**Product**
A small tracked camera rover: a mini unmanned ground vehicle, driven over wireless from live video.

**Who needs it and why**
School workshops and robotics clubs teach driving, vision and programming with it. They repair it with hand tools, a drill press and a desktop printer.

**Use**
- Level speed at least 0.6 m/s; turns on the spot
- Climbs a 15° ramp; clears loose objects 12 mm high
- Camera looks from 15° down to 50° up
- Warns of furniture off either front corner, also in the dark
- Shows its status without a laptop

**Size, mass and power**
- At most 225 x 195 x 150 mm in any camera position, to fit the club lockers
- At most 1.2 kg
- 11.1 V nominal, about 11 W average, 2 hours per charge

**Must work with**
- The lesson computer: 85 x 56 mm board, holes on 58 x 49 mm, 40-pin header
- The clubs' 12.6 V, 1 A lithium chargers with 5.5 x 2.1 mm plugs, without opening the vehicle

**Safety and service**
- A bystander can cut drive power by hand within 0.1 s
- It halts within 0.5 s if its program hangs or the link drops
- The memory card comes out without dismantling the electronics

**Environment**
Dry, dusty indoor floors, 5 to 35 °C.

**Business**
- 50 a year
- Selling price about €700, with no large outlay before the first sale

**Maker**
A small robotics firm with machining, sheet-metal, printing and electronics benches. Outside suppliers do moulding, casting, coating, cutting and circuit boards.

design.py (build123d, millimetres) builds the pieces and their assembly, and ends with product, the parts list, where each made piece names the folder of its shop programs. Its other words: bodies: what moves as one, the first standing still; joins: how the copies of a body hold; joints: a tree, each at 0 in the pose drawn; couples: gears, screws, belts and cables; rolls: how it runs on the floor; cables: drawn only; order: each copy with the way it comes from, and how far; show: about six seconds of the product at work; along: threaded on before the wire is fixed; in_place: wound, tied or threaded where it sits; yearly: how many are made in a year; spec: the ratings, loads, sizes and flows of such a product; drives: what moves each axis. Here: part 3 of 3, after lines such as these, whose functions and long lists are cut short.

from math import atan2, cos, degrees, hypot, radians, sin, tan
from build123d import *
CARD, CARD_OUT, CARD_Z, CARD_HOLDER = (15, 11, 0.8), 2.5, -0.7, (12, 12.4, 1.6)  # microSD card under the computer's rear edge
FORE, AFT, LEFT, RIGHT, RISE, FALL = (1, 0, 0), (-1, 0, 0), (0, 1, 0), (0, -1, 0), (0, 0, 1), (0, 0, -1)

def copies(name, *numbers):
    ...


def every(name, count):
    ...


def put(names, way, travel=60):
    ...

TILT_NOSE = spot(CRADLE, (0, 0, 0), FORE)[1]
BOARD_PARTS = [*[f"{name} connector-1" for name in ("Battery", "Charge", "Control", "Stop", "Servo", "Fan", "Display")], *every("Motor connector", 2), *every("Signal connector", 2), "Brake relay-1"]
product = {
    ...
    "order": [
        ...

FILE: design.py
        put(["Computer-1", "Computer ports-1"], RISE), put("Heat sink-1", RISE), put(every("Pillar", 4), RISE),
        {"group": "board", "steps": [{"put": ["Interface board-1"]}, put(BOARD_PARTS, RISE), put("Header socket-1", FALL)]},
        put("@board", RISE), put(every("Board screw", 4), RISE), put("Camera plug-1", FORE, 20),
        {"put": ["Charging jack-1"], "path": [[6, 0, 0], [0, 0, 20]]}, put("Jack nut-1", AFT),  # the jack comes with its lead on, after the boards
        put("Tilt bracket-1", RISE), put(every("Bracket screw", 2), RISE),
        {"group": "head", "steps": [
            {"put": ["Camera cradle-1"]}, put(["Camera-1", "Lens glass-1"], TILT_NOSE), put("Camera screw-1", LEFT), put("Camera screw-2", RIGHT), put("Servo horn-1", LEFT)]},
        {"put": ["@head"], "path": [[0, 4, 0], [0, 0, 40]]},
        put(["Tilt servo-1", "Servo spline-1"], LEFT), put(every("Servo screw", 2), LEFT), put("Horn screw-1", RIGHT),
        {"group": "cowl", "steps": [{"put": ["Cowl-1"]}, put(copies("Insert", 19, 20), RISE)]},
        put("@cowl", RISE), put(every("Cowl screw", 2), RISE), put("Cowl cap-1", RISE), put(every("Cap screw", 2), RISE),
        {"group": "lid", "steps": [{"put": ["Lid-1"]}, put(["Display board-1", "Display glass-1", *every("Display pin", 4)], RISE)]},
        put("@lid", RISE), put(every("Lid screw", 4), RISE),
        {"put": ["Memory card-1"], "path": [[CARD_OUT - CARD[0], 0, 0], [0, 0, -10], [-30, 0, 0]]}, put("Battery-1", AFT, 100),
        {"group": "battery plugs", "steps": [{"put": ["Battery socket-1"]}, put("Battery plug-1", LEFT, 15)]}, put("@battery plugs", AFT, 30),
        put("Rear panel-1", AFT), put(every("Panel screw", 4), AFT)],
    "show": [
        {"move": {"roll": 260}, "seconds": 2}, {"move": {"camera tilt": 45}, "seconds": 1}, {"move": {"camera tilt": -32}, "seconds": 1.2},
        {"move": {"roll": 0, "camera tilt": 0}, "seconds": 2}],
    "spec": {"grams": 1050, "size": [201, 173, 126], "volts": 11.1, "watts": 11, "run_hours": 2}}
